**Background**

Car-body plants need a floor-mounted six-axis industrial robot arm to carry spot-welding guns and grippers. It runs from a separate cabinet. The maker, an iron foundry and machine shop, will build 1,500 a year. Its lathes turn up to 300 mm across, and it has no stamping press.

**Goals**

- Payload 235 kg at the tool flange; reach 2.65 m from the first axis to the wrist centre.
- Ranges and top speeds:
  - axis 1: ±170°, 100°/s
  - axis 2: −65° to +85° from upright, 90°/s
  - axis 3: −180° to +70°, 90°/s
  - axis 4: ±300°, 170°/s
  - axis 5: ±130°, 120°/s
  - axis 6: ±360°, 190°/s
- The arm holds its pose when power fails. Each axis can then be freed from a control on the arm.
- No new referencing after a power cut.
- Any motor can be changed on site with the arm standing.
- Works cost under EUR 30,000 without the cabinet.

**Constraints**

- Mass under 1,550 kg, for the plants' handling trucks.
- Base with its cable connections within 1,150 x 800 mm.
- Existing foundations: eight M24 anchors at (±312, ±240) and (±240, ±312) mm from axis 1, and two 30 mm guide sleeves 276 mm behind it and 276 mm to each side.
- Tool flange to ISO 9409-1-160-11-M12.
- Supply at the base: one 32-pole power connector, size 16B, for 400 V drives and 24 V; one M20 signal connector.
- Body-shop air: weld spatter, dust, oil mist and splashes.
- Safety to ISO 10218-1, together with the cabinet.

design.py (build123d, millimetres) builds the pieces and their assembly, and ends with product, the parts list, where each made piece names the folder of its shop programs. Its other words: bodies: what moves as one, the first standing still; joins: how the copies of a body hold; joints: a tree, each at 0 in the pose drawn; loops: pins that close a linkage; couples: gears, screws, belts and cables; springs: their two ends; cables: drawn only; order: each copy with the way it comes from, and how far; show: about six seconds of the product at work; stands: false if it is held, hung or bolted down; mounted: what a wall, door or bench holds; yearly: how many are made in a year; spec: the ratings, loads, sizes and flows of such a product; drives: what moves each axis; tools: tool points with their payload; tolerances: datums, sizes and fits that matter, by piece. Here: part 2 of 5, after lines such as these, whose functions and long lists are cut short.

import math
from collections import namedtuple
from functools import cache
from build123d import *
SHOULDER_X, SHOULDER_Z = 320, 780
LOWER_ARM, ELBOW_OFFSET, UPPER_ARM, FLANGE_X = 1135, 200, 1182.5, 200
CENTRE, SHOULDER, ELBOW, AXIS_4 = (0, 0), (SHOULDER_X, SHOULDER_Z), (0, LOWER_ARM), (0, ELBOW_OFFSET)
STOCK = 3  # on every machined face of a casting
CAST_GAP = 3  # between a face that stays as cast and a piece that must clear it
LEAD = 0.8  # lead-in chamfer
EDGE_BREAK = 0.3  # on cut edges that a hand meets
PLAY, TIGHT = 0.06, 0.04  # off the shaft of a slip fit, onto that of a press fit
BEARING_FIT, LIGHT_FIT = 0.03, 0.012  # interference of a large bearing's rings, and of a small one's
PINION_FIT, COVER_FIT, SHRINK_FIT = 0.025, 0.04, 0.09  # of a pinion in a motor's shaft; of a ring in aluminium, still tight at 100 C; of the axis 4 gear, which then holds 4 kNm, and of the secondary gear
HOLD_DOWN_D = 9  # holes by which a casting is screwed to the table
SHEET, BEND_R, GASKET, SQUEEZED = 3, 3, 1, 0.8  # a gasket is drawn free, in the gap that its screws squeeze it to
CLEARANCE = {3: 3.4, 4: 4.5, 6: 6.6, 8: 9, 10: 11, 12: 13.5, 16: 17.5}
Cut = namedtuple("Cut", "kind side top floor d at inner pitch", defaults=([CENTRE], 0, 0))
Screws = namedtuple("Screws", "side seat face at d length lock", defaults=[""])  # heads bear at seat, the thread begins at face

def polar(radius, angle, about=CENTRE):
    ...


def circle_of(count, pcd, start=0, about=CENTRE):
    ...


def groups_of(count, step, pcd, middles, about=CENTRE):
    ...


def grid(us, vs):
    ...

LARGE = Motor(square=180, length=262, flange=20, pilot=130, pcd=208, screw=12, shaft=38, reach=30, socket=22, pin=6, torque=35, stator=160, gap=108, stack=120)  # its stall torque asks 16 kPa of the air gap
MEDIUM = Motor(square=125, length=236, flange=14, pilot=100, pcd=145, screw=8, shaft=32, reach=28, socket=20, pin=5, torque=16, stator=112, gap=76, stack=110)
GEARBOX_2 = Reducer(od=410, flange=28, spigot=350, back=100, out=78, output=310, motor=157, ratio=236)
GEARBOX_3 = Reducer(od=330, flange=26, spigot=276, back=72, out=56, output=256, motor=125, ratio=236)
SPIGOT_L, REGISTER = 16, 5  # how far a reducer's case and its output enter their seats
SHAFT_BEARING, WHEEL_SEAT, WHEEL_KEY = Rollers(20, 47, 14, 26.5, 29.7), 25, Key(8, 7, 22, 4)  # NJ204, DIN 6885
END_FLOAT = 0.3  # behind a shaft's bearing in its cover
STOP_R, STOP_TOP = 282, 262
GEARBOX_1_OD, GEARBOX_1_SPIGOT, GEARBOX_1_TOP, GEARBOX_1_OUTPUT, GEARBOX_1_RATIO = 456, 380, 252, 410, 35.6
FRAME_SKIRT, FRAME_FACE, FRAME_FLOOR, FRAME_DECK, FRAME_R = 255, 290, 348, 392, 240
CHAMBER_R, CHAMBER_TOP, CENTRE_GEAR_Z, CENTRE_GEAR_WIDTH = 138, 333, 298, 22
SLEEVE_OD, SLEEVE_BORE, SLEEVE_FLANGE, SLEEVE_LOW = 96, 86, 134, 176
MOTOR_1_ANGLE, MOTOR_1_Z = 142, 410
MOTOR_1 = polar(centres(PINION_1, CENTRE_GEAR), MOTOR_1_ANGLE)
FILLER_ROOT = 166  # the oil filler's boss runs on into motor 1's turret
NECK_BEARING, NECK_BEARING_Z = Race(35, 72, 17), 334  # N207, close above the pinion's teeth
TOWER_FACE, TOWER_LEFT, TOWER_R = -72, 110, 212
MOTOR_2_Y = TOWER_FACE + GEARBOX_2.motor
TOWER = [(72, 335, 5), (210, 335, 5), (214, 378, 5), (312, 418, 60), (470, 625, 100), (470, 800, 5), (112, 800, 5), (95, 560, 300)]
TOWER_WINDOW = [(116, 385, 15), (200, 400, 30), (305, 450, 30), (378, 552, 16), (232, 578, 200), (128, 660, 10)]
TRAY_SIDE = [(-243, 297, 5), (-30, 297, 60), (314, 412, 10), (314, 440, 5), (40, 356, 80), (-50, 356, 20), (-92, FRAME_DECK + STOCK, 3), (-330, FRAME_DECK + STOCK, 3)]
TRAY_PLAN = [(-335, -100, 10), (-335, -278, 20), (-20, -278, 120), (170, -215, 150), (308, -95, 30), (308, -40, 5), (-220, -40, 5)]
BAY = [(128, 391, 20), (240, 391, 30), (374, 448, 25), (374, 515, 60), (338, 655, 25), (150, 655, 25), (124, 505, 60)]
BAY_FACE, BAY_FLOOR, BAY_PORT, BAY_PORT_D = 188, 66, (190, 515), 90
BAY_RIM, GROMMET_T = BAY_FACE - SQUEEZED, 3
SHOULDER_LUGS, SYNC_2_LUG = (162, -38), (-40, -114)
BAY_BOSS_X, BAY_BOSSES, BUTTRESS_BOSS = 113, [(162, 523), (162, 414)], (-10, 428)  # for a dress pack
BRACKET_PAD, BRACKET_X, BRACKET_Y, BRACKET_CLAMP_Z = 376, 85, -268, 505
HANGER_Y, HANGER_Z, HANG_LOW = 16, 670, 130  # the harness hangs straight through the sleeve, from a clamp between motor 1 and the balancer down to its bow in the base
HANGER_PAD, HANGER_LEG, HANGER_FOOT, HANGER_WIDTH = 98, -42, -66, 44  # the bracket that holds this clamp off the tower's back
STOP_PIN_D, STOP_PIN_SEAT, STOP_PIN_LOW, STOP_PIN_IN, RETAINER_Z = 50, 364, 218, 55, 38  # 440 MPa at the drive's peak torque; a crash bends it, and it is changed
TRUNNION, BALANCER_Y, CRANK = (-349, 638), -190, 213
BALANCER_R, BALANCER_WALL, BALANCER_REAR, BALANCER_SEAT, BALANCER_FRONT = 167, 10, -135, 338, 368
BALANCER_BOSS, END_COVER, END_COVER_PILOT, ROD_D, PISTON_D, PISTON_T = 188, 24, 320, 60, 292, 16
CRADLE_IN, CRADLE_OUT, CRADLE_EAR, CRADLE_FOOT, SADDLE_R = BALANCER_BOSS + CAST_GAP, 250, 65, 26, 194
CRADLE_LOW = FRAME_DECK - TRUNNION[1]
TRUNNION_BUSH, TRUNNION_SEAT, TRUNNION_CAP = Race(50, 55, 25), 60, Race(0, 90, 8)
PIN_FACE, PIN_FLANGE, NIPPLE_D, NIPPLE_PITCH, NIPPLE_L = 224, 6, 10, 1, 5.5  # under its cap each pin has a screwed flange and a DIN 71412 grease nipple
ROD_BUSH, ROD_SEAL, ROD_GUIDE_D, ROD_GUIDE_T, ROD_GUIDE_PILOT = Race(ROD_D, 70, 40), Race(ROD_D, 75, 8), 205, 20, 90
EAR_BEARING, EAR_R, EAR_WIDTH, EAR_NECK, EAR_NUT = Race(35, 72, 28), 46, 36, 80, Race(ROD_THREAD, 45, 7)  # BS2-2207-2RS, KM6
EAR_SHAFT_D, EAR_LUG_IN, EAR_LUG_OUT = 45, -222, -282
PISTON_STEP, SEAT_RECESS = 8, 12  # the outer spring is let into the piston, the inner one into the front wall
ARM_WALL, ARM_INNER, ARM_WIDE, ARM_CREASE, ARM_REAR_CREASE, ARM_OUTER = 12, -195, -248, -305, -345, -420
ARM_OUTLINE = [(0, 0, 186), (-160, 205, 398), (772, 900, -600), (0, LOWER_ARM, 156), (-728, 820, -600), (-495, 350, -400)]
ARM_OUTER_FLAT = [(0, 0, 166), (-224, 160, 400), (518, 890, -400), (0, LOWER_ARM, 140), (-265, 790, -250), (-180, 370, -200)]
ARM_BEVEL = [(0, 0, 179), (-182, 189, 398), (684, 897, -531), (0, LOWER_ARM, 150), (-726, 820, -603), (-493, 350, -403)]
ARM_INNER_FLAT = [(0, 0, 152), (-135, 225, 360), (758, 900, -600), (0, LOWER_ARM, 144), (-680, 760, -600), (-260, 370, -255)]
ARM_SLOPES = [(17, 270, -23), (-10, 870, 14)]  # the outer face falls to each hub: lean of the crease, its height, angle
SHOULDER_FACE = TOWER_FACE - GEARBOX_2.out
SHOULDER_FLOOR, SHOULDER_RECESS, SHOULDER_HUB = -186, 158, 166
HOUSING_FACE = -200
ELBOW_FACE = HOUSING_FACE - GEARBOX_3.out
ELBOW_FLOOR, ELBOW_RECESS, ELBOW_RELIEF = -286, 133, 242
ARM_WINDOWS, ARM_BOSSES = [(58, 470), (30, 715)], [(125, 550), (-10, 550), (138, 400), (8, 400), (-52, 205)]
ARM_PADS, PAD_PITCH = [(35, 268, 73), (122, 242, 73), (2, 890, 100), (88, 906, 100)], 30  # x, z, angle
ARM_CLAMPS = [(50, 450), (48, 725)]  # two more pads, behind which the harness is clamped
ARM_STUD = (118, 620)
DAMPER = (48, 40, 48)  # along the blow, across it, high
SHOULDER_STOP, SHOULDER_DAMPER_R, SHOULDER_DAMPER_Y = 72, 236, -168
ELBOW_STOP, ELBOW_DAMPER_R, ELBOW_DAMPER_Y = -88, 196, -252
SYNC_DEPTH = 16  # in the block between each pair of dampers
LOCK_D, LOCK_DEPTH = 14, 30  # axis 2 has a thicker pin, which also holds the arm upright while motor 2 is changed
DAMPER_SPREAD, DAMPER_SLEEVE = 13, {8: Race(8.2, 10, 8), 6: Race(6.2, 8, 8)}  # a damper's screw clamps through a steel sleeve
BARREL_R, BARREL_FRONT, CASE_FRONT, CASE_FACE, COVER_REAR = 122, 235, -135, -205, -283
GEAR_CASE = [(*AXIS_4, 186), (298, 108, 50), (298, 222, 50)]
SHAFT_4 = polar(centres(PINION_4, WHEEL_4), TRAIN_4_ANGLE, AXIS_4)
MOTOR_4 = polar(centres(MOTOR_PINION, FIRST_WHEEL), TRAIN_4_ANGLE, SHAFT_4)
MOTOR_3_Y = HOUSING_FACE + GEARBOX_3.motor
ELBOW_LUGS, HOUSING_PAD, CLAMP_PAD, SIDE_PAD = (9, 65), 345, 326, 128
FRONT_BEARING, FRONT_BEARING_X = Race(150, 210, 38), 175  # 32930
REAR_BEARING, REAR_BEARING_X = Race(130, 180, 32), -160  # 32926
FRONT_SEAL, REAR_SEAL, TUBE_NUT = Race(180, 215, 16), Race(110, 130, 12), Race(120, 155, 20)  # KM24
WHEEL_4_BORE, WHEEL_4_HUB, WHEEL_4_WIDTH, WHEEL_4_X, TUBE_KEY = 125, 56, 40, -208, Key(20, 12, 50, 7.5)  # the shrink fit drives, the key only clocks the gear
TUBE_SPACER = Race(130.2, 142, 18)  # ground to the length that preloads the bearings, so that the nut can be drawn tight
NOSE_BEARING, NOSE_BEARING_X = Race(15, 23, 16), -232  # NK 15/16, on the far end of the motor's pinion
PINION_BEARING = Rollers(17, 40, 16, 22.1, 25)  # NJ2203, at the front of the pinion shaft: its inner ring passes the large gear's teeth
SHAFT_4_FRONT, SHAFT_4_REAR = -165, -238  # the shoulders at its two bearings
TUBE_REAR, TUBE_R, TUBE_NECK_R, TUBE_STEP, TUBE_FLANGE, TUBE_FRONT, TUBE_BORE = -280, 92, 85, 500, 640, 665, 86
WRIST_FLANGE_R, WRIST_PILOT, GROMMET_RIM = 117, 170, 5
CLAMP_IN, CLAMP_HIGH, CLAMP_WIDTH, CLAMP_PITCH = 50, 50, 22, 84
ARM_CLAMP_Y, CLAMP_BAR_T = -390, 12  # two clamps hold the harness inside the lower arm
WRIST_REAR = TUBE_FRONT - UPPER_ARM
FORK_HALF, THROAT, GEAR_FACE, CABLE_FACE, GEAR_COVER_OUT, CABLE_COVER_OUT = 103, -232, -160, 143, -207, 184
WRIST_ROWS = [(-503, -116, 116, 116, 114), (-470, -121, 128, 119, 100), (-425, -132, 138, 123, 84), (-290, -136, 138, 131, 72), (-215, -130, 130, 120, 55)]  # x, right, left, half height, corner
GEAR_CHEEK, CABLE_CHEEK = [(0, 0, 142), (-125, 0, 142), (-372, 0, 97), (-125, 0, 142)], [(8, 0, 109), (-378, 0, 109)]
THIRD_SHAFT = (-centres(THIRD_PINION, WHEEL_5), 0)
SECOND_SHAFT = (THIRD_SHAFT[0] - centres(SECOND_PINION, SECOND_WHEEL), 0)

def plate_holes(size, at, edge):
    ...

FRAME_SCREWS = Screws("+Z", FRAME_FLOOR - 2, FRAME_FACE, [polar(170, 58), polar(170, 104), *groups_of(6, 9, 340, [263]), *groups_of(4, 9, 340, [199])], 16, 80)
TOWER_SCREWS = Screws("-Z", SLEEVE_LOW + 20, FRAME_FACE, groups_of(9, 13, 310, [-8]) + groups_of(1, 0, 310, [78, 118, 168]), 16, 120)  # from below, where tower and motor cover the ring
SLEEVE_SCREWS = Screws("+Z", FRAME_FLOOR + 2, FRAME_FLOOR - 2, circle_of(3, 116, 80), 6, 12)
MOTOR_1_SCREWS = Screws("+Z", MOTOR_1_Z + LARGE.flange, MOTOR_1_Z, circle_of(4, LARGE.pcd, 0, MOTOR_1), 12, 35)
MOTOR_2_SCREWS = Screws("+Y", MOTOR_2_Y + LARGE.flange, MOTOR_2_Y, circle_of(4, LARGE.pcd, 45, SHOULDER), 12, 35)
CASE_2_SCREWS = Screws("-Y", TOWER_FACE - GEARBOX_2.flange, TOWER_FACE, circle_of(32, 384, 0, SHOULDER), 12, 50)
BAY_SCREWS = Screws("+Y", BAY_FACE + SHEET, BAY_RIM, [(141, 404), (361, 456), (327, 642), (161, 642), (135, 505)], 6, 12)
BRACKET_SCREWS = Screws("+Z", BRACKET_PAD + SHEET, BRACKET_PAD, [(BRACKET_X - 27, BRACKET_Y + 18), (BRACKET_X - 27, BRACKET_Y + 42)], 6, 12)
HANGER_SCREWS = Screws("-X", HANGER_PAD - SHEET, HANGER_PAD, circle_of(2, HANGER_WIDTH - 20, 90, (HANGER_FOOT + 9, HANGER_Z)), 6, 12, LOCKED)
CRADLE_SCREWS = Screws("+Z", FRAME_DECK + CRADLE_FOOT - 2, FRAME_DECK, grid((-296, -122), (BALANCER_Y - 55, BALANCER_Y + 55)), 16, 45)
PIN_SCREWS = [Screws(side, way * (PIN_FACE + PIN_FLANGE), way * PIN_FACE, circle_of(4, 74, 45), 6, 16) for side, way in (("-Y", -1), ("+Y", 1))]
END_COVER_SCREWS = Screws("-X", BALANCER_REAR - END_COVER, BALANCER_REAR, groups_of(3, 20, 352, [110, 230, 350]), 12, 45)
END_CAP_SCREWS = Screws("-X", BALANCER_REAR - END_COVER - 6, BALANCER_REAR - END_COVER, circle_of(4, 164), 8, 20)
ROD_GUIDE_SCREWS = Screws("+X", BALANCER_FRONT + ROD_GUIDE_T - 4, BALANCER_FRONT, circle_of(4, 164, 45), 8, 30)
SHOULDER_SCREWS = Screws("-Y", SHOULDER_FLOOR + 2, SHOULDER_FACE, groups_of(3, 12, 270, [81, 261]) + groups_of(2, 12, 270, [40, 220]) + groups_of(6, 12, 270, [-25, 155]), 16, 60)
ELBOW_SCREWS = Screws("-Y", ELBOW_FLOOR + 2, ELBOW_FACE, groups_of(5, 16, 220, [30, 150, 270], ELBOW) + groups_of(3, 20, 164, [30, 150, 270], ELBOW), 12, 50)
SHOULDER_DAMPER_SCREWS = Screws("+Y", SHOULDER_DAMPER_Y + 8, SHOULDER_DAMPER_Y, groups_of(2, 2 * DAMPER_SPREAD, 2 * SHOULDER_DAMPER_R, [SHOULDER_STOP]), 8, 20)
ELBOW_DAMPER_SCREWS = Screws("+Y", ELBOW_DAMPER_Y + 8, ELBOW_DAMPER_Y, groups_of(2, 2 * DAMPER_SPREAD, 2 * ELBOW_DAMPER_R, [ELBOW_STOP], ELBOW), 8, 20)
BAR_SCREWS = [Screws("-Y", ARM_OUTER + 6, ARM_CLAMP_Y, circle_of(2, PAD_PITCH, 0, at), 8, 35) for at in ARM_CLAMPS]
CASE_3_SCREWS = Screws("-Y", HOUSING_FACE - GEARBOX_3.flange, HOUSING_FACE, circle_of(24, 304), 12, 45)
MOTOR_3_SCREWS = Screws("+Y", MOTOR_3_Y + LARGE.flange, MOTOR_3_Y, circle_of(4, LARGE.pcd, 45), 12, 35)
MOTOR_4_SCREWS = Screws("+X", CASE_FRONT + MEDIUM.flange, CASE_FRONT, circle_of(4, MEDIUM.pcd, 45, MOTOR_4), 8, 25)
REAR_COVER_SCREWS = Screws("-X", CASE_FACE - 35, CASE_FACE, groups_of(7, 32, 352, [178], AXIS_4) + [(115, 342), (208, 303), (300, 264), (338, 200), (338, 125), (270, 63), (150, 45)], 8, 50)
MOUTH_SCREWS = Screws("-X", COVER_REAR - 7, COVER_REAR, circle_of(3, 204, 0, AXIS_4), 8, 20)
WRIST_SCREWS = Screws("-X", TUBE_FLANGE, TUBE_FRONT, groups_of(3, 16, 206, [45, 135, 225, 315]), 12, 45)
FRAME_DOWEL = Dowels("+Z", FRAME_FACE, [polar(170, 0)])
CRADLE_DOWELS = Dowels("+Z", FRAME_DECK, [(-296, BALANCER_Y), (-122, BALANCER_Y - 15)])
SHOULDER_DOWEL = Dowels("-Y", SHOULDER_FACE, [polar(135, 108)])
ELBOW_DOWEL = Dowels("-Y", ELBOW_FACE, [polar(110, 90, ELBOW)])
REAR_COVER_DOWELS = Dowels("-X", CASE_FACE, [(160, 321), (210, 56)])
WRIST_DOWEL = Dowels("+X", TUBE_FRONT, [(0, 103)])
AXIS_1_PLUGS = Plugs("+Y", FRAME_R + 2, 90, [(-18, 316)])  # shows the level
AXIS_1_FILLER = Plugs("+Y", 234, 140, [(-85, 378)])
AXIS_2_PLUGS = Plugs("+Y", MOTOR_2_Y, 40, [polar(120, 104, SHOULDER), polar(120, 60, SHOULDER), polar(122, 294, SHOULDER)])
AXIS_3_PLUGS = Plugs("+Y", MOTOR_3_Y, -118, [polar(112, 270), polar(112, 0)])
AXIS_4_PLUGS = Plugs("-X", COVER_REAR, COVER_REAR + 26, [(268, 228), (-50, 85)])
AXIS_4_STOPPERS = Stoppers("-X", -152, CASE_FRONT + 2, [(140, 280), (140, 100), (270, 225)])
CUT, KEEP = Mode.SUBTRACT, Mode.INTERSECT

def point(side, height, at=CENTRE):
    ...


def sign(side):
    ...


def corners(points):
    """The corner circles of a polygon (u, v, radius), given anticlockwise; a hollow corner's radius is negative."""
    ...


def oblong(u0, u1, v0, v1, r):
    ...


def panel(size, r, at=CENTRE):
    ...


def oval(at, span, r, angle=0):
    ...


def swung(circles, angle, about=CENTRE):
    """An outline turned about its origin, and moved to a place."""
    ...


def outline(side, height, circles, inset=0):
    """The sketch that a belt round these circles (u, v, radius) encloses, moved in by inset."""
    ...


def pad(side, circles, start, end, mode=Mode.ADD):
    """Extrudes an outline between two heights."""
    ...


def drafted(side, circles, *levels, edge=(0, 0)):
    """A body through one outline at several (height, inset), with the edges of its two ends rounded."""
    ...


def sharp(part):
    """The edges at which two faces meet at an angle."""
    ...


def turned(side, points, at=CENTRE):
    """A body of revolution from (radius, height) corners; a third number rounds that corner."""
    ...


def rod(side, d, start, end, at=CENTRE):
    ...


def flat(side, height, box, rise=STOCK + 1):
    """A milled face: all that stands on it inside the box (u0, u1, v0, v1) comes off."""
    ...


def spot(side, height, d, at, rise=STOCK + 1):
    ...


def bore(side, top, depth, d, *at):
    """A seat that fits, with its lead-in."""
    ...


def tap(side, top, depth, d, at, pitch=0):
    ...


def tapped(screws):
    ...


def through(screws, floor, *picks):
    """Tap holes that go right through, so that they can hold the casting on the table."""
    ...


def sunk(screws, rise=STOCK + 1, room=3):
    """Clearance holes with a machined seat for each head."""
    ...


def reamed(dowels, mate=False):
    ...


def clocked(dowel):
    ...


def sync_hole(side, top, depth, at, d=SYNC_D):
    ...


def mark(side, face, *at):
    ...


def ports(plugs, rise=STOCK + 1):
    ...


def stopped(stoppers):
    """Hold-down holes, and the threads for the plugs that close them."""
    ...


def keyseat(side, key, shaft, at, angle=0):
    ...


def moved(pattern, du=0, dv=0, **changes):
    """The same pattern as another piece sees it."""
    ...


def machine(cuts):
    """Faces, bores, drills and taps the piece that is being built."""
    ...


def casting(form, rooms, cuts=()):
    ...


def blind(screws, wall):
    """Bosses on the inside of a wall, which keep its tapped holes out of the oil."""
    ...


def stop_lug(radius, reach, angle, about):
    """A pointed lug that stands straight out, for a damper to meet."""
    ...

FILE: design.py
@cache
def frame_form():
    right = TOWER_FACE - STOCK
    with BuildPart() as tray:
        pad("Y", corners(TRAY_SIDE), -300, 0)
        add(drafted("Z", corners(TRAY_PLAN), (290, 26), (345, 2), (450, 0)), mode=KEEP)
    with BuildPart() as form:
        add(turned("Z", [(0, FRAME_SKIRT), (225, FRAME_SKIRT), (226, FRAME_FACE + 2), (FRAME_R - 2, FRAME_FACE + 4, 3), (FRAME_R, FRAME_DECK - 4, 6), (0, FRAME_DECK - 4)]))
        pad("Z", oblong(-70, 300, -300, -60, 10), FRAME_FLOOR + 4, 400, CUT)
        add(tray.part)
        add(drafted("Z", [(*CENTRE, 212)], (FRAME_FLOOR, 6), (450, 0), edge=(10, 0)), mode=CUT)  # dish for the screw ring
        add(drafted("Z", oblong(-156, -100, -215, -112, 20), (340, 0), (FRAME_DECK + STOCK, 2)))  # the cradle's inner foot
        add([turned("Z", [(0, 353), (12, 353, 4), (15, 385), (0, 385)], at) for at in CRADLE_SCREWS.at[:2]])  # under the cradle's rear screws
        add(drafted("Z", swung(panel((186, 186), 34), 45, MOTOR_1), (325, 30), (372, 0), (MOTOR_1_Z + STOCK, 1)))  # motor 1 turret
        add(rod("Z", SLEEVE_FLANGE + 8, FRAME_FLOOR, 420), mode=CUT)
        add(drafted("Y", corners(TOWER), (TOWER_FACE + 4, 0), (TOWER_LEFT - 22, 0), edge=(4, 4)))
        add(turned("Y", [(0, right), (TOWER_R - 2, right), (TOWER_R, 15, 40), (178, 72, 30), (160, TOWER_LEFT, 8), (0, TOWER_LEFT)], SHOULDER))
        add(drafted("Y", corners(BAY), (50, -2), (BAY_RIM + STOCK, 0), edge=(8, 0)))
        add(drafted("Y", corners([(-232, 360, 5), (30, 360, 5), (30, 740, 5), (-4, 740, 5), (-40, 530, 250), (-232, 400, 12)]), (-9, 0), (9, 0), edge=(4, 4)).moved(Pos(122, 98) * Rot(0, 0, -31)))  # buttress
        add(turned("Z", [(0, STOP_PIN_SEAT - STOCK), (40, STOP_PIN_SEAT - STOCK), (68, 490), (0, 490)], (STOP_R, 0)))
        add(drafted("Y", corners([(200, 330, 3), (262, 366, 3), (262, 420, 3), (200, 420, 3)]), (-20, 0), (20, 0), edge=(2, 2)))
        for angle, flanks in zip(SHOULDER_LUGS, ((-15, 35), (-35, 15))):
            add(drafted("Y", stop_lug(TOWER_R, 256, angle, SHOULDER), (TOWER_FACE + 2, 0), (-25, 3), edge=(0, 1.5)))
            add(drafted("Y", swung(oblong(TOWER_R + 1, 258, *flanks, 7), angle, SHOULDER), (-142, 1), (-45, 0), edge=(4, 4)))
        add(drafted("Y", corners([(262, 940, 6), (378, 940, 6), (348, 1022, 14), (292, 1022, 14)]), (24, 0), (52, 0), edge=(4, 4)))  # lifting eye
        add(drafted("Z", panel((40, 50), 8, (BRACKET_X - 27, BRACKET_Y + 31)), (345, 0), (BRACKET_PAD + STOCK, 1)))
        add(drafted("X", panel((HANGER_LEG - HANGER_FOOT + 2, HANGER_WIDTH + 4), 4, ((HANGER_LEG + HANGER_FOOT) / 2, HANGER_Z)), (HANGER_PAD, 0.5), (HANGER_PAD + 14, 0)))  # for the harness hanger
        add([rod("Y", 44, 200, AXIS_1_PLUGS.face + STOCK, AXIS_1_PLUGS.at[0]), rod("Y", 36, FILLER_ROOT, AXIS_1_FILLER.face + STOCK, AXIS_1_FILLER.at[0])])
        for inner, outer, half, start, end in ((195, 226, 18, -50, 30), (195, 256, 23, TOWER_FACE + 2, SYNC_2_LUG[0]), (TOWER_R + 1, 253, 20, SYNC_2_LUG[1], -45)):  # ridge, and the lug that faces the arm's block
            add(drafted("Y", swung(oblong(inner, outer, -half, half, 7), SHOULDER_STOP, SHOULDER), (start, 0), (end, 0), edge=(2, 2)))
        add(drafted("Y", oblong(85, 135, 802, 870, 8), (-34, 0), (0, 1), edge=(2, 2)))  # tab on the rear lug
        add([*(turned("X", [(0, BAY_BOSS_X), (14, BAY_BOSS_X, 2), (19, 134), (0, 134)], at) for at in BAY_BOSSES), turned("Y", [(0, 176), (19, 176), (15, 202, 2), (0, 202)], BUTTRESS_BOSS)])
    return form.part


@cache
def frame_rooms():
    seat_r = GEARBOX_2.spigot / 2 - STOCK
    with BuildPart() as chamber:
        add(turned("Z", [(0, 240), (GEARBOX_1_OUTPUT / 2 - STOCK, 240), (GEARBOX_1_OUTPUT / 2 - STOCK, FRAME_FACE - STOCK), (CHAMBER_R + 1, FRAME_FACE - STOCK), (CHAMBER_R, CHAMBER_TOP, 5), (SLEEVE_OD / 2 - STOCK, CHAMBER_TOP), (SLEEVE_OD / 2 - STOCK, 360), (0, 360)]))
        add(turned("Z", [(0, 280), (32, 280), (33, 354), (70, 362, 8), (70, 392, 6), (LARGE.pilot / 2 - STOCK, 392), (LARGE.pilot / 2 - STOCK, 425), (0, 425)], MOTOR_1))
    with BuildPart() as tower:
        add(drafted("Y", corners(TOWER_WINDOW), (TOWER_FACE - 2, -1), (BAY_FLOOR - 14, 1), edge=(0, 10)))
        pad("X", oblong(-52, 50, FRAME_FLOOR + 0.5, 545, 8), 60, 192)
        add(drafted("Y", corners(BAY), (BAY_FLOOR, 13), (BAY_FACE - 34, 12), (BAY_FACE - 22, 20), (BAY_FACE + 12, 20)))
        add(rod("Y", 328, 56, TOWER_LEFT + 18, SHOULDER), mode=CUT)
        add(rod("Y", BAY_PORT_D, 40, 80, BAY_PORT))
    gearbox = turned("Y", [(0, -90), (seat_r, -90), (seat_r, -30), (193, -22, 8), (193, 14, 20), (163, 60, 14), (LARGE.pilot / 2 - STOCK, 60), (LARGE.pilot / 2 - STOCK, MOTOR_2_Y + STOCK), (140, MOTOR_2_Y + STOCK), (148, TOWER_LEFT + 5), (0, TOWER_LEFT + 5)], SHOULDER)
    shelf = drafted("Z", oblong(-266, -142, -256, -110, 14), (332, 8), (400, 0))  # between the cradle's two rails
    pockets = [drafted("Z", oval((-96, -224), 40, 14, -20), (280, 0), (345, 1), edge=(0, 6)), drafted("Y", oval((374, 560), 70, 15, 46), (30, 0), (54, 0)),
               rod("Z", STOP_PIN_D - 2 * STOCK, STOP_PIN_SEAT - 10, STOP_PIN_SEAT + STOP_PIN_IN - 1, (STOP_R, 0))]
    return [chamber.part - blind(SLEEVE_SCREWS, CHAMBER_TOP), tower.part, gearbox - blind(MOTOR_2_SCREWS, 60), shelf, *pockets]


FRAME_EYE = Cut("drill", "+Y", 52, 20, 18, [(SHOULDER_X, 1003)])
LUG_HOLES = [polar(238, angle, SHOULDER) for angle in SHOULDER_LUGS]
FRAME_HOLDS = [Cut("drill", "+Z", FRAME_DECK, 295, HOLD_DOWN_D, [(-240, -222), (5, -252), (150, -205)]), Cut("drill", "+Y", 202, 155, HOLD_DOWN_D, [BUTTRESS_BOSS]),
               Cut("drill", "-Y", -142, -24, HOLD_DOWN_D, LUG_HOLES), Cut("drill", "+Y", 0, -26, HOLD_DOWN_D, LUG_HOLES[:1])]
FRAME_CUTS = [
    bore("-Z", FRAME_SKIRT, FRAME_FACE - FRAME_SKIRT, GEARBOX_1_OUTPUT), clocked(FRAME_DOWEL), Cut("drill", "-Z", FRAME_FACE, FRAME_FLOOR + 3, CLEARANCE[16], FRAME_SCREWS.at),
    spot("-Z", STOP_PIN_SEAT, 82, [(STOP_R, 0)], 12), bore("-Z", STOP_PIN_SEAT, STOP_PIN_IN + 2, STOP_PIN_D, (STOP_R, 0)),
    spot("+Z", FRAME_SCREWS.seat, 25, FRAME_SCREWS.at), spot("+Z", SLEEVE_SCREWS.face, SLEEVE_FLANGE + 2, [CENTRE]), bore("+Z", SLEEVE_SCREWS.face, 16, SLEEVE_OD), tapped(SLEEVE_SCREWS),
    spot("+Z", MOTOR_1_Z, 236, [MOTOR_1]), bore("+Z", MOTOR_1_Z, 20, LARGE.pilot, MOTOR_1), tapped(MOTOR_1_SCREWS), bore("+Z", NECK_BEARING_Z + 21, 21, NECK_BEARING.od - BEARING_FIT, MOTOR_1),
    flat("+Z", FRAME_DECK, (-345, -80, -290, -30)), tapped(CRADLE_SCREWS), reamed(CRADLE_DOWELS), flat("+Z", BRACKET_PAD, (32, 84, -268, -206)), tapped(BRACKET_SCREWS),
    spot("-Y", TOWER_FACE, 2 * TOWER_R, [SHOULDER]), bore("-Y", TOWER_FACE, SPIGOT_L + 2, GEARBOX_2.spigot, SHOULDER), tapped(CASE_2_SCREWS),
    spot("+Y", MOTOR_2_Y, 244, [SHOULDER]), bore("+Y", MOTOR_2_Y, 27, LARGE.pilot, SHOULDER), tapped(MOTOR_2_SCREWS), *ports(AXIS_2_PLUGS), spot("+Y", AXIS_1_PLUGS.face, 50, AXIS_1_PLUGS.at), *ports(AXIS_1_PLUGS)[1:],
    flat("+Y", BAY_RIM, (108, 390, 389, 670)), tapped(BAY_SCREWS), FRAME_EYE, *FRAME_HOLDS,
    tap("+X", STOP_R + 51, 30, 10, [(0, STOP_PIN_SEAT + RETAINER_Z)]), tapped(TOWER_SCREWS), spot("+Y", AXIS_1_FILLER.face, 42, AXIS_1_FILLER.at), *ports(AXIS_1_FILLER)[1:],
    sync_hole("+Y", SYNC_2_LUG[0], SYNC_2_LUG[0] - SYNC_2_LUG[1], polar(SHOULDER_DAMPER_R, SHOULDER_STOP, SHOULDER), LOCK_D), tap("-X", BAY_BOSS_X, 13, 10, BAY_BOSSES), tap("+Y", 0, 16, 10, [(97, 820)]),
    tapped(HANGER_SCREWS),
]


def make_frame():
    return casting(frame_form(), frame_rooms(), FRAME_CUTS)


# ---------------------------------------------------------------- balancer castings


CRADLE_BOSSES = [(22, -78), (72, -78), (46, -136), (96, -136)]


@cache
def cradle_form():
    low, wide = CRADLE_LOW - STOCK, CRADLE_OUT + STOCK
    with BuildPart() as form:
        pad("X", corners([(-80, low + 4, 20), (80, low + 4, 20), (CRADLE_OUT - 3, -158, 60), (CRADLE_OUT - 3, 90, 10), (3 - CRADLE_OUT, 90, 10), (3 - CRADLE_OUT, -158, 60)]), -80, 260)
        pad("X", [(0, -2, SADDLE_R), (0, 200, SADDLE_R)], -90, 270, CUT)
        pad("Y", [(0, 0, CRADLE_EAR), (80, low - 10, 8), (240, low - 10, 8), (272, -90, -135)], -wide, wide, KEEP)
        fillet([e for e in sharp(form.part) if e.center().Z > low + 12], 6)
        add(drafted("Z", oblong(28, 252, -85, 85, 22), (low, 0), (CRADLE_LOW + CRADLE_FOOT, 1), edge=(0, 4)))
        for way in (1, -1):
            add(turned("Y", [(0, way * 180), (60, way * 180), (50, way * CRADLE_IN), (0, way * CRADLE_IN)]), mode=CUT)  # room for the housing's boss
            add(turned("Y", [(0, way * CRADLE_IN), (55, way * CRADLE_IN), (57, way * 220), (55, way * wide), (0, way * wide)]))
        add([turned("Y", [(0, -225), (22, -225), (17, -wide, 2), (0, -wide)], at) for at in CRADLE_BOSSES])
    return form.part


@cache
def cradle_rooms():
    """A relief across the foot, a pocket in each leg, a channel in the saddle, and a notch that leaves a blunt edge where each rear screw's seat breaks out."""
    return [drafted("Y", oblong(84, 118, CRADLE_LOW - 20, CRADLE_LOW + 7, 5), (-110, 0), (110, 0)),
            drafted("Y", corners([(-12, -64, 10), (34, -146, 12), (128, -146, 10), (88, -64, 12)]), (-221, 0), (221, 0), edge=(6, 6)),
            drafted("X", corners([(-72, -226, 20), (72, -226, 20), (216, -150, 30), (190, -100, 20), (-190, -100, 20), (-216, -150, 30)]), (80, 0), (122, 0), edge=(8, 8)),
            *(drafted("X", panel((20, 18), 4, (y - BALANCER_Y, -205)), (30, 0), (46, 0.5)) for _, y in CRADLE_SCREWS.at[:2])]


CRADLE_HOLDS = [Cut("drill", "-Z", CRADLE_LOW - STOCK, -222, HOLD_DOWN_D, [(101, -60), (101, 60)]), Cut("drill", "-Y", -CRADLE_OUT - STOCK, -160, 10.2, CRADLE_BOSSES[:2]), Cut("drill", "+Y", CRADLE_OUT, 160, 10.2, CRADLE_BOSSES[:2])]
CRADLE_CUTS = [
    flat("-Z", CRADLE_LOW, (10, 280, -110, 110)), reamed(moved(CRADLE_DOWELS, -TRUNNION[0], -BALANCER_Y, face=CRADLE_LOW), True),
    *sunk(moved(CRADLE_SCREWS, -TRUNNION[0], -BALANCER_Y, seat=CRADLE_SCREWS.seat - TRUNNION[1], face=CRADLE_LOW), 50, 6),
    *(cut for side in ("+Y", "-Y") for cut in (
        spot(side, sign(side) * CRADLE_OUT, 116, [CENTRE]), bore(side, sign(side) * CRADLE_OUT, CRADLE_OUT - PIN_FACE, TRUNNION_CAP.od),
        bore(side, sign(side) * PIN_FACE, PIN_FACE - CRADLE_IN + 5, TRUNNION_SEAT))),
    *map(tapped, PIN_SCREWS), tap("-Y", -CRADLE_OUT - STOCK, 20, 12, CRADLE_BOSSES), *CRADLE_HOLDS,
]


def make_cradle():
    return casting(cradle_form(), cradle_rooms(), CRADLE_CUTS)


def end_flange():
    """Three lobes, each with three screws."""
    return [(*polar(radius - r, middle + turn), r) for middle in (110, 230, 350) for turn, radius, r in ((-21, 194, 60), (0, 194, 110), (21, 194, 60), (60, 176, 130))]


@cache
def balancer_housing_form():
    rear, front = BALANCER_REAR - STOCK, BALANCER_FRONT + STOCK
    with BuildPart() as form:
        add(turned("X", [(0, rear), (BALANCER_R, rear), (BALANCER_R, 350, 14), (146, 352), (142, 364, 6), (108, 365), (106, front), (0, front)]))
        add(drafted("X", end_flange(), (rear, 0), (-106, 0), (-88, 30)))
        for way in (1, -1):
            add(turned("Y", [(0, way * 140), (70, way * 140), (45, way * (BALANCER_BOSS + STOCK)), (0, way * (BALANCER_BOSS + STOCK))]))
        add(drafted("Y", corners([(55, 160, 3), (141, 160, 3), (116, 198, 10), (80, 198, 10)]), (-10, 0), (10, 0), edge=(2, 2)))  # lifting eye
    return form.part


@cache
def balancer_housing_rooms():
    inside, hole = BALANCER_R - BALANCER_WALL, ROD_GUIDE_PILOT / 2 - STOCK
    return [turned("X", [(0, BALANCER_REAR - 15), (inside, BALANCER_REAR - 15), (inside, BALANCER_SEAT, 4), (RIDGE_OUT + 2.5, BALANCER_SEAT),
                         (RIDGE_OUT + 2, BALANCER_SEAT + SEAT_RECESS, 2), (hole, BALANCER_SEAT + SEAT_RECESS), (hole, BALANCER_FRONT + 15), (0, BALANCER_FRONT + 15)])]


BALANCER_EYE = Cut("drill", "-Y", -10, 12, 14, [(98, 182)])
BALANCER_HOLDS = [through(ROD_GUIDE_SCREWS, BALANCER_SEAT - 2), through(END_COVER_SCREWS, -90, 1, 3, 6)]
BALANCER_HOUSING_CUTS = [
    flat("-X", BALANCER_REAR, (-210, 210, -210, 210)), bore("-X", BALANCER_REAR, 8, END_COVER_PILOT), tapped(END_COVER_SCREWS),
    flat("+X", BALANCER_FRONT, (-120, 120, -120, 120)), bore("+X", BALANCER_FRONT, 32, ROD_GUIDE_PILOT), tapped(ROD_GUIDE_SCREWS),
    *(cut for side in ("+Y", "-Y") for cut in (spot(side, sign(side) * BALANCER_BOSS, 112, [CENTRE], 12), bore(side, sign(side) * BALANCER_BOSS, TRUNNION_BUSH.width, TRUNNION_BUSH.od))),
    BALANCER_EYE, *BALANCER_HOLDS,
]


def make_balancer_housing():
    return casting(balancer_housing_form(), balancer_housing_rooms(), BALANCER_HOUSING_CUTS)


@cache
def balancer_cover_form():
    return drafted("X", end_flange(), (BALANCER_REAR + REGISTER + STOCK, 0), (END_COVER_SCREWS.seat - 2, 2), edge=(0, 7))


@cache
def balancer_cover_rooms():
    return [turned("X", [(0, BALANCER_REAR + 10), (153, BALANCER_REAR + 10), (150, BALANCER_REAR - 11, 3), (51, BALANCER_REAR - 11), (50, BALANCER_REAR - 30), (0, BALANCER_REAR - 30)])]


BALANCER_COVER_CUTS = [
    spot("+X", BALANCER_REAR + REGISTER, 420, [CENTRE]), Cut("pocket", "+X", BALANCER_REAR + REGISTER, BALANCER_REAR, 420, inner=END_COVER_PILOT - 2 * PLAY),
    *sunk(END_COVER_SCREWS), spot("-X", END_CAP_SCREWS.face, 192, [CENTRE]), tapped(END_CAP_SCREWS),
]


def make_balancer_cover():
    return casting(balancer_cover_form(), balancer_cover_rooms(), BALANCER_COVER_CUTS)


# ---------------------------------------------------------------- lower arm

CRANK_ANGLE = math.degrees(math.atan2(TRUNNION[1] - SHOULDER_Z, TRUNNION[0] - SHOULDER_X))  # the springs are slackest with the arm upright
CRANK_PIN = polar(CRANK, CRANK_ANGLE)
EAR_RELIEF_FLOOR = BALANCER_Y - EAR_WIDTH / 2 - CAST_GAP
NECK_RELIEF = polar(CRANK, CRANK_ANGLE + 15)  # the link ear's neck passes over its lug here when the arm leans right forward

def arm_beam(wall):
    """The bevelled beam, or with a wall the room inside it."""
    with BuildPart() as beam:
        loft([outline("Y", ARM_INNER - wall, ARM_INNER_FLAT, wall * 0.7), outline("Y", ARM_WIDE - wall / 3, ARM_OUTLINE, wall),
              outline("Y", ARM_CREASE + wall / 3, ARM_OUTLINE, wall + 2), outline("Y", ARM_REAR_CREASE + wall / 3, ARM_BEVEL, wall), outline("Y", ARM_OUTER + wall, ARM_OUTER_FLAT, wall * 0.6)], ruled=True)
        for lean, height, angle in ARM_SLOPES:
            way, face = math.copysign(1, angle), ARM_OUTER + wall
            start, end = (face - 40 * math.tan(math.radians(abs(angle))), height - way * 40), (face + 560 * math.tan(math.radians(abs(angle))), height + way * 560)
            wedge = Face(Wire.make_polygon([point("X", -500, at) for at in (start, end, (start[0], end[1]))]))
            add(Solid.extrude(wedge, (1000, 0, 0)).rotate(Axis.Y, lean), mode=CUT)
        add(turned("Y", [(0, ELBOW_FACE - 2 - wall), (ELBOW_RELIEF + wall, ELBOW_FACE - 2 - wall, 8 + wall), (ELBOW_RELIEF + 8 + wall, -180), (0, -180)], ELBOW), mode=CUT)
    return beam.part


@cache
def lower_arm_form():
    with BuildPart() as form:
        add(arm_beam(0))
        add(turned("Y", [(0, SHOULDER_FACE + REGISTER + STOCK), (SHOULDER_HUB - 2, SHOULDER_FACE + REGISTER + STOCK), (SHOULDER_HUB, -222), (0, -222)]))
        add(turned("Y", [(0, ELBOW_FACE + REGISTER + STOCK), (141, ELBOW_FACE + REGISTER + STOCK), (142, -270), (0, -270)], ELBOW))
        add(drafted("Y", [(*CRANK_PIN, 44), (*polar(120, CRANK_ANGLE), 72)], (EAR_LUG_IN + STOCK, 1), (ARM_WIDE, 0), (EAR_LUG_OUT - STOCK, 1), edge=(0, 6)))
        for angle, radius, height, about, root in ((SHOULDER_STOP, SHOULDER_DAMPER_R, SHOULDER_DAMPER_Y, CENTRE, -206), (ELBOW_STOP, ELBOW_DAMPER_R, ELBOW_DAMPER_Y, ELBOW, -268)):
            spread = DAMPER_SPREAD - math.degrees((DAMPER[0] / 2 + 2) / radius)
            shelf = corners([(*polar(radius + r, a), 8) for r, a in ((-27, -23), (29, -21), (31, 0), (29, 21), (-27, 23))])
            block = corners([(*polar(radius + r, a), 5) for r, a in ((-20, -spread), (22, -spread), (22, spread), (-20, spread))])
            add(drafted("Y", swung(shelf, angle, about), (root, 0), (height + 2, 1)))
            add(drafted("Y", swung(block, angle, about), (height, 0), (height + DAMPER[2], 1.5), edge=(0, 3)))
        add([turned("Y", [(0, -178), (14, -178, 2), (17, -192), (24, -196), (24, -225), (0, -225)], at) for at in ARM_BOSSES])
        add([drafted("Y", oval((x, z), 32, 17, angle), (ARM_OUTER + 11, -1), (ARM_OUTER - 4, 1), edge=(0, 2)) for x, z, angle in ARM_PADS + [(*at, 0) for at in ARM_CLAMPS]])
        add(turned("Y", [(0, ARM_OUTER + 11), (18, ARM_OUTER + 11), (16, ARM_OUTER - 4, 2), (0, ARM_OUTER - 4)], ARM_STUD))
        add(drafted("X", oblong(-282, -226, 660, 734, 6), (186, 0), (207, 2), edge=(0, 2)))  # pad for a dress pack
    return form.part


@cache
def lower_arm_rooms():
    with BuildPart() as hollow:
        add(arm_beam(ARM_WALL))
        pad("Y", oblong(-300, 300, 90, LOWER_ARM - 110, 5), -450, -150, KEEP)
        add([rod("Y", 2 * (SHOULDER_RECESS + 14), -450, -150), rod("Y", 2 * (ELBOW_RECESS + 14), -450, -150, ELBOW)], mode=CUT)
        add([drafted("Y", oval(at, PAD_PITCH, 13), (ARM_OUTER, -1), (ARM_CLAMP_Y, 1)) for at in ARM_CLAMPS], mode=CUT)
    recesses = [turned("Y", [(0, floor), (radius - 4, floor, 4), (radius + 1, -430), (0, -430)], at) for floor, radius, at in ((SHOULDER_FLOOR, SHOULDER_RECESS, CENTRE), (ELBOW_FLOOR, ELBOW_RECESS, ELBOW))]
    passages = [drafted("Z", oblong(-35, 105, -325, -222, 35), (90, 0), (215, 0)), drafted("Z", oblong(-45, 70, -372, -296, 28), (LOWER_ARM - 190, 0), (LOWER_ARM - 90, 0))]
    windows = [drafted("Y", oval(at, 40, 36, 94), (ARM_INNER - 25, 1), (ARM_INNER + 10, 0)) for at in ARM_WINDOWS]
    reliefs = [turned("Y", [(0, face - 10), (52, face - 10, 5), (56, face + 15), (0, face + 15)], at) for face, at in ((SHOULDER_FACE, CENTRE), (ELBOW_FACE, ELBOW))]
    notches = [drafted("Y", panel((80, 38), 8, (x, LOWER_ARM - 80)), (ARM_OUTER, -2), (-340, 0)) for x in (170, -168)]
    return [*recesses, *passages, hollow.part, *windows, *reliefs, *notches, rod("Y", 32, ARM_OUTER - 5, ARM_CREASE, (-25, 205))]


LOWER_ARM_HOLDS = [Cut("drill", "-Y", floor, face, HOLD_DOWN_D, [at]) for floor, face, at in ((SHOULDER_FLOOR, SHOULDER_FACE, CENTRE), (ELBOW_FLOOR, ELBOW_FACE, ELBOW))]
LOWER_ARM_CUTS = [
    spot("+Y", SHOULDER_FACE + REGISTER, 2 * SHOULDER_HUB + 4, [CENTRE]), bore("+Y", SHOULDER_FACE + REGISTER, REGISTER, GEARBOX_2.output), clocked(SHOULDER_DOWEL),
    spot("+Y", ELBOW_FACE + REGISTER, 290, [ELBOW]), bore("+Y", ELBOW_FACE + REGISTER, REGISTER, GEARBOX_3.output, ELBOW), clocked(ELBOW_DOWEL),
    spot("+Y", EAR_LUG_IN, 94, [CRANK_PIN], 8), spot("+Y", EAR_LUG_IN, 60, [NECK_RELIEF], 8),
    spot("+Y", EAR_RELIEF_FLOOR, 2 * (EAR_R + CAST_GAP), [CRANK_PIN], SHOULDER_FACE + REGISTER + STOCK - EAR_RELIEF_FLOOR),  # the link ear swings in this relief of the hub
    *(cut for screws in (SHOULDER_DAMPER_SCREWS, ELBOW_DAMPER_SCREWS) for cut in (spot("+Y", screws.face, 50, screws.at), tapped(screws))),
    tap("+Y", -178, 16, 12, ARM_BOSSES), *LOWER_ARM_HOLDS,
    *sunk(SHOULDER_SCREWS, room=6), *sunk(ELBOW_SCREWS), spot("-Y", EAR_LUG_OUT, 60, [CRANK_PIN], 30), bore("-Y", EAR_LUG_OUT, 72, EAR_SHAFT_D, CRANK_PIN),
    tap("-Y", ARM_OUTER - 4, 20, 8, [ARM_STUD, *(p for x, z, angle in ARM_PADS for p in circle_of(2, PAD_PITCH, angle, (x, z)))]), *(cut for screws in BAR_SCREWS for cut in sunk(screws, 11)),
    sync_hole("+Y", SHOULDER_DAMPER_Y + DAMPER[2], LOCK_DEPTH, polar(SHOULDER_DAMPER_R, SHOULDER_STOP), LOCK_D), sync_hole("+Y", ELBOW_DAMPER_Y + DAMPER[2], SYNC_DEPTH, polar(ELBOW_DAMPER_R, ELBOW_STOP, ELBOW)),
]


def make_lower_arm():
    return casting(lower_arm_form(), lower_arm_rooms(), LOWER_ARM_CUTS)


# ---------------------------------------------------------------- arm housing, its cover, and the tube

TOP_CLAMP, SIDE_CLAMP, UNDER_CLAMP, UNDER_PAD = (180, 0), (165, 232), (-178, 178), 26
HUB_LUGS, BARREL_PAD = groups_of(2, 45, 308, [270]), (186, 277)  # for a dress pack


@cache
def arm_housing_form():
    right, front = HOUSING_FACE - STOCK, BARREL_FRONT + STOCK
    with BuildPart() as form:
        add(turned("X", [(0, -160), (BARREL_R, -160), (BARREL_R, 222, 6), (BARREL_R - 7, front), (0, front)], AXIS_4))
        add(drafted("X", GEAR_CASE, (CASE_FACE - STOCK, 0), (-160, 1), (CASE_FRONT - 1, 26)))
        add(drafted("X", panel((136, 136), 16, MOTOR_4), (-165, 0), (CASE_FRONT + STOCK, 1)))
        add(turned("Y", [(0, right), (166, right), (168, -160, 20), (146, -100, 20), (134, MOTOR_3_Y + STOCK), (0, MOTOR_3_Y + STOCK)]))
        add(drafted("X", corners([(-168, 90, 8), (-70, 90, 8), (-70, 270, 8), (-112, 235, 30)]), (-118, 0), (118, 0), edge=(6, 6)))  # web from the gearbox to the barrel
        for angle in ELBOW_LUGS:
            add(drafted("Y", stop_lug(168, 228, angle, CENTRE), (HOUSING_FACE + 2, 0), (-150, 3), edge=(0, 1.5)))
            add(drafted("Y", swung(oblong(171, 230, -14, 14, 7), angle), (-236, 1), (-165, 0), edge=(4, 4)))
        add(drafted("Y", stop_lug(168, 220, ELBOW_STOP, CENTRE), (HOUSING_FACE + 2, 0), (-170, 1), edge=(0, 1.5)))  # faces the arm's block
        add(drafted("Y", panel((52, 96), 6, (BARREL_PAD[0], BARREL_PAD[1] - 23)), (-60, -1), (-BARREL_R - 1, 1), edge=(0, 2)))
        add(drafted("Z", oblong(-150, 152, -64, 64, 14), (285, -2), (HOUSING_PAD + STOCK, 4)))  # takes 50 kg of equipment
        pad("Z", oblong(116, 170, -21, 21, 8), CLAMP_PAD - 2, 360, CUT)
        add(drafted("Z", panel((108, 32), 8, TOP_CLAMP), (300, -0.5), (CLAMP_PAD, 0.5), edge=(0, 2)))
        add(drafted("Y", panel((118, 40), 8, SIDE_CLAMP), (95, -1), (SIDE_PAD, 1), edge=(0, 2)))
        add(drafted("Z", panel((34, 118), 8, UNDER_CLAMP), (60, -1), (UNDER_PAD, 1), edge=(0, 2)))
        add([turned("Y", [(0, -165), (21, -165), (16, -92, 3), (0, -92)], at) for at in HUB_LUGS])
        pad("Y", oblong(-120, 120, -100, 98, 12), MOTOR_3_Y + STOCK, 200, CUT)  # room for motor 3
        pad("Y", oblong(-104, 104, 80, 97, 6), MOTOR_3_Y - CAST_GAP, MOTOR_3_Y + 10, CUT)  # under the edge of its flange, where no cutter reaches
    return form.part


@cache
def arm_housing_rooms():
    rear, front = REAR_BEARING.od / 2 - STOCK, FRONT_BEARING.od / 2 - STOCK
    with BuildPart() as barrel:
        add(turned("X", [(0, -170), (rear - 4, -170), (rear - 4, -116), (108, -104, 8), (108, 152, 8), (front - 5, 163), (front - 5, 250), (0, 250)], AXIS_4))
        pad("Y", oblong(-134, 134, 60, 111, 14), -150, 150, CUT)
    with BuildPart() as case:
        add(drafted("X", GEAR_CASE, (CASE_FACE - 15, 18), (-167, 19), (AXIS_4_STOPPERS.face, 36)))
        add([rod("X", 72, SHAFT_4_FRONT - STOCK, -140, SHAFT_4), rod("X", 206, REAR_BEARING_X - STOCK, -140, AXIS_4)], mode=CUT)
        add(rod("X", MEDIUM.pilot - 2 * STOCK, -170, -120, MOTOR_4))
    seat_r = GEARBOX_3.spigot / 2 - STOCK
    gearbox = turned("Y", [(0, -215), (seat_r, -215), (seat_r - 1, -124, 8), (112, -100, 8), (LARGE.pilot / 2 - STOCK, -100), (LARGE.pilot / 2 - STOCK, -60), (0, -60)])
    return [barrel.part, case.part - blind(MOTOR_4_SCREWS, AXIS_4_STOPPERS.face), gearbox - blind(MOTOR_3_SCREWS, -100)]


CLAMP_SCREWS = [
    Screws("+Z", CLAMP_PAD + SHEET, CLAMP_PAD, circle_of(2, CLAMP_PITCH, 0, TOP_CLAMP), 6, 12),
    Screws("+Y", SIDE_PAD + SHEET, SIDE_PAD, circle_of(2, CLAMP_PITCH, 0, SIDE_CLAMP), 6, 12),
    Screws("-Z", UNDER_PAD - SHEET, UNDER_PAD, circle_of(2, CLAMP_PITCH, 90, UNDER_CLAMP), 6, 12),
]
ARM_HOUSING_HOLDS = [stopped(AXIS_4_STOPPERS)[0], through(REAR_COVER_SCREWS, -138, 0, 2, 8), through(CASE_3_SCREWS, -95, 12, 15, 21),
                     Cut("drill", "+Z", 50, 10, HOLD_DOWN_D, [(200, -222)]), Cut("drill", "+Z", 216, 148, HOLD_DOWN_D, [(85, -222)])]
ARM_HOUSING_CUTS = [
    flat("-X", CASE_FACE, (-200, 360, 0, 400)), spot("-X", REAR_BEARING_X, 212, [AXIS_4]), bore("-X", REAR_BEARING_X, REAR_BEARING.width, REAR_BEARING.od - BEARING_FIT, AXIS_4),
    spot("-X", SHAFT_4_FRONT, 76, [SHAFT_4]), bore("-X", SHAFT_4_FRONT, PINION_BEARING.width, PINION_BEARING.od - LIGHT_FIT, SHAFT_4), spot("-X", SHAFT_4_FRONT + PINION_BEARING.width + 2, 34, [SHAFT_4]),
    tapped(REAR_COVER_SCREWS), reamed(REAR_COVER_DOWELS), stopped(AXIS_4_STOPPERS)[1],
    flat("+X", BARREL_FRONT, (-130, 130, 70, 330)), bore("+X", BARREL_FRONT, FRONT_SEAL.width + 1, FRONT_SEAL.od, AXIS_4),
    bore("+X", BARREL_FRONT - FRONT_SEAL.width - 1, BARREL_FRONT - FRONT_SEAL.width - 1 - FRONT_BEARING_X, FRONT_BEARING.od - BEARING_FIT, AXIS_4),
    spot("+X", CASE_FRONT, 184, [MOTOR_4]), bore("+X", CASE_FRONT, 20, MEDIUM.pilot, MOTOR_4), tapped(MOTOR_4_SCREWS),
    spot("-Y", HOUSING_FACE, 338, [CENTRE]), bore("-Y", HOUSING_FACE, SPIGOT_L + 2, GEARBOX_3.spigot), tapped(CASE_3_SCREWS),
    flat("+Y", MOTOR_3_Y, (-101, 101, -95, 80.5)), bore("+Y", MOTOR_3_Y, 27, LARGE.pilot), tapped(MOTOR_3_SCREWS), *ports(AXIS_3_PLUGS),
    flat("+Z", HOUSING_PAD, (-125, 162, -80, 80)), tap("+Z", HOUSING_PAD, 20, 12, grid((-88, 100), (-42, 42))),
    *map(tapped, CLAMP_SCREWS), *ARM_HOUSING_HOLDS, tap("+Y", -92, 16, 10, HUB_LUGS),
    tap("-Y", -BARREL_R - 1, 12, 6, plate_holes((30, 24), BARREL_PAD, 0)), tap("-Y", -64, 18, 12, grid((-74, 114), [326])),
    sync_hole("+Y", -170, 29, polar(ELBOW_DAMPER_R, ELBOW_STOP)), mark("-Y", -BARREL_R, (BARREL_FRONT - 17, ELBOW_OFFSET)),
]


def make_arm_housing():
    return casting(arm_housing_form(), arm_housing_rooms(), ARM_HOUSING_CUTS)


REAR_COVER_FACE = CASE_FACE - SQUEEZED
REAR_HOLES = [(72, 312), (45, 316), (-82, 268), (104, 136), (12, 82)]  # for a dress pack


@cache
def rear_cover_form():
    return drafted("X", GEAR_CASE, (REAR_COVER_FACE + STOCK, 0), (-250, 2), (COVER_REAR + 3, 30), (COVER_REAR - 2, 50))


@cache
def rear_cover_rooms():
    with BuildPart() as room:
        add(drafted("X", GEAR_CASE, (REAR_COVER_FACE + 5, 18.5), (-246, 24), (COVER_REAR + 9, 42)))
        bosses = [(SHAFT_4, 34, SHAFT_4_REAR + STOCK), (AXIS_4, 76, COVER_REAR + 22), *((at, 17, COVER_REAR + 17) for at in AXIS_4_PLUGS.at), *((at, 9, COVER_REAR + 23) for at in MOUTH_SCREWS.at),
                  (MOTOR_4, 19, NOSE_BEARING_X + STOCK), *((at, 7, COVER_REAR + 17) for at in REAR_HOLES)]
        for at, r, top in bosses:
            add(turned("X", [(0, top), (r, top), (r + 3, COVER_REAR), (0, COVER_REAR)], at), mode=CUT)
        add(turned("X", [(0, SHAFT_4_REAR + 5), (19, SHAFT_4_REAR + 5), (17, COVER_REAR + 12, 5), (0, COVER_REAR + 12)], SHAFT_4))
        add(turned("X", [(0, NOSE_BEARING_X + 5), (9, NOSE_BEARING_X + 5), (7, COVER_REAR + 12, 3), (0, COVER_REAR + 12)], MOTOR_4))
        add(turned("X", [(0, -255), (59, -255), (57, -290), (0, -290)], AXIS_4))
    return [room.part]


REAR_COVER_CUTS = [
    flat("+X", REAR_COVER_FACE, (-200, 360, 0, 400)), spot("+X", SHAFT_4_REAR, 76, [SHAFT_4]), bore("+X", SHAFT_4_REAR, SHAFT_BEARING.width + END_FLOAT, SHAFT_BEARING.od - COVER_FIT, SHAFT_4),
    spot("+X", NOSE_BEARING_X, 52, [MOTOR_4]), bore("+X", NOSE_BEARING_X, NOSE_BEARING.width, NOSE_BEARING.od - PINION_FIT, MOTOR_4), reamed(REAR_COVER_DOWELS, True), tap("-X", COVER_REAR, 10, 6, REAR_HOLES),
    flat("-X", COVER_REAR, (-200, 360, 0, 400)), bore("-X", COVER_REAR, REAR_SEAL.width + 5, REAR_SEAL.od, AXIS_4), *sunk(REAR_COVER_SCREWS, 36, 9), tapped(MOUTH_SCREWS), *ports(AXIS_4_PLUGS)[1:],
]


def make_rear_cover():
    return casting(rear_cover_form(), rear_cover_rooms(), REAR_COVER_CUTS)


TUBE_PAD = [(298, 0, 14), (358, -54, 30), (470, -54, 24), (488, -24, 20), (488, 24, 20), (470, 54, 24), (358, 54, 30)]
TUBE_NUT_X = REAR_BEARING_X - WHEEL_4_HUB - TUBE_NUT.width
TUBE_COLLAR, TUBE_COLLAR_R = BARREL_FRONT + 3, 110
TUBE_JOURNALS = [  # diameter, and where it ends
    (REAR_SEAL.bore, TUBE_NUT_X - 3), (TUBE_NUT.bore, TUBE_NUT_X + TUBE_NUT.width + 4), (WHEEL_4_BORE + SHRINK_FIT, REAR_BEARING_X + 1),
    (REAR_BEARING.bore + BEARING_FIT, REAR_BEARING_X + REAR_BEARING.width + TUBE_SPACER.width), (TUBE_SPACER.od, FRONT_BEARING_X - 4), (FRONT_BEARING.bore + TIGHT, FRONT_BEARING_X + FRONT_BEARING.width), (FRONT_SEAL.bore, TUBE_COLLAR)]
TUBE_AS_CAST = [(0, TUBE_REAR - STOCK), (60, TUBE_REAR - STOCK), (68, -165), (73, -115), (73, 160), (78, 168), (78, 205), (93, 211), (93, 230), (TUBE_COLLAR_R, 235), (TUBE_COLLAR_R, 243, 3), (TUBE_R, 260, 10), (TUBE_R, TUBE_STEP, 6),
                (TUBE_NECK_R, TUBE_STEP + 22, 10), (TUBE_NECK_R, TUBE_FLANGE - STOCK, 4), (WRIST_FLANGE_R + STOCK, TUBE_FLANGE - 1.5), (WRIST_FLANGE_R + STOCK, TUBE_FRONT + STOCK), (0, TUBE_FRONT + STOCK)]


@cache
def arm_tube_form():
    with BuildPart() as form:
        add(turned("X", TUBE_AS_CAST))
        for way in (1, -1):
            add(drafted("Y", corners(TUBE_PAD), (way * 55, -14), (way * (TUBE_R + 3), 0), edge=(0, 4)))
            add(drafted("Y", oval((565, 0), 22, 20), (way * 76, -3), (way * (TUBE_NECK_R + 4), 0), edge=(0, 2)))
    return form.part


@cache
def arm_tube_rooms():
    return [turned("X", [(0, TUBE_REAR - 15), (TUBE_BORE / 2, TUBE_REAR - 15), (TUBE_BORE / 2, -150), (58, -90), (58, 165), (62, 213), (74, 228), (79, 262), (79, TUBE_STEP - 5), (72, TUBE_STEP + 20), (72, TUBE_FRONT + 15), (0, TUBE_FRONT + 15)])]


def tube_journals():
    """The turned outline of the tube's rear half, as (radius, x)."""
    line, start = [], TUBE_REAR
    for d, end in TUBE_JOURNALS:
        line += [(d / 2 - 1.5, start), (d / 2, start + 1.5), (d / 2, end)]
        start = end
    return [*line, (TUBE_COLLAR_R - EDGE_BREAK, TUBE_COLLAR), (TUBE_COLLAR_R - EDGE_BREAK + 2, TUBE_COLLAR + 2)]


ARM_TUBE_CUTS = [
    Cut("drill", "+X", TUBE_FRONT, TUBE_FLANGE - 4, CLEARANCE[12], WRIST_SCREWS.at), reamed(WRIST_DOWEL), mark("-Y", -TUBE_COLLAR_R, (TUBE_COLLAR + 2.5, 0)),
    *(cut for side in ("+Y", "-Y") for cut in (tap(side, sign(side) * (TUBE_R + 3), 20, 8, [(322, 0), (361, 9), (472, -13), (472, 13)]), tap(side, sign(side) * (TUBE_NECK_R + 4), 20, 6, [(556, 0), (574, 0)]))),
]
TUBE_KEY_X = REAR_BEARING_X - TUBE_KEY.length / 2 - 0.2
TUBE_KEYSEAT = keyseat("+Y", TUBE_KEY, WHEEL_4_BORE, (TUBE_KEY_X, 0))


def make_arm_tube():
    with BuildPart() as tube:
        add(casting(arm_tube_form(), arm_tube_rooms(), ARM_TUBE_CUTS))
        add(turned("X", [(0, TUBE_REAR - 10), (0, TUBE_REAR), *tube_journals(), (130, TUBE_COLLAR + 2), (130, TUBE_REAR - 10)]), mode=CUT)
        add(turned("X", [(91, TUBE_FLANGE - 8), (91, TUBE_FLANGE), (WRIST_FLANGE_R - EDGE_BREAK, TUBE_FLANGE), (WRIST_FLANGE_R, TUBE_FLANGE + EDGE_BREAK),
                         (WRIST_FLANGE_R, TUBE_FRONT - LEAD), (WRIST_FLANGE_R - LEAD, TUBE_FRONT), (0, TUBE_FRONT), (0, TUBE_FRONT + 10), (130, TUBE_FRONT + 10), (130, TUBE_FLANGE - 8)]), mode=CUT)
        machine([bore("+X", TUBE_FRONT, REGISTER + GROMMET_RIM, WRIST_PILOT), TUBE_KEYSEAT])
    return tube.part


# ---------------------------------------------------------------- wrist

SHAFTS_5 = [SECOND_SHAFT, THIRD_SHAFT]


@cache
def wrist_housing_form():
    with BuildPart() as form:
        loft([outline("X", x, oblong(right, left, -high, high, corner)) for x, right, left, high, corner in WRIST_ROWS])
        add(turned("X", [(0, WRIST_REAR - REGISTER - STOCK), (WRIST_FLANGE_R + 2, WRIST_REAR - REGISTER - STOCK), (WRIST_FLANGE_R + 2, -498), (100, -480), (0, -480)]))
        add(drafted("Y", GEAR_CHEEK, (GEAR_FACE - STOCK, 0), (-FORK_HALF - 14, 1), (-FORK_HALF + 4, 16)))
        add(drafted("Y", CABLE_CHEEK, (CABLE_FACE + STOCK, 0), (FORK_HALF + 10, 1), (FORK_HALF - 4, 12)))
        throat = corners([(THROAT, -52, 40), (THROAT - 62, -160, 5), (200, -160, 5), (200, 160, 5), (THROAT - 62, 160, 5), (THROAT, 52, 40)])
        add(drafted("Y", throat, (-FORK_HALF, 40), (-FORK_HALF + 14, 16), (-52, 0), (52, 0), (FORK_HALF - 14, 16), (FORK_HALF, 40)), mode=CUT)
        pad("Z", oblong(THROAT + 30, 220, -FORK_HALF, FORK_HALF, 20), -170, 170, CUT)
    return form.part
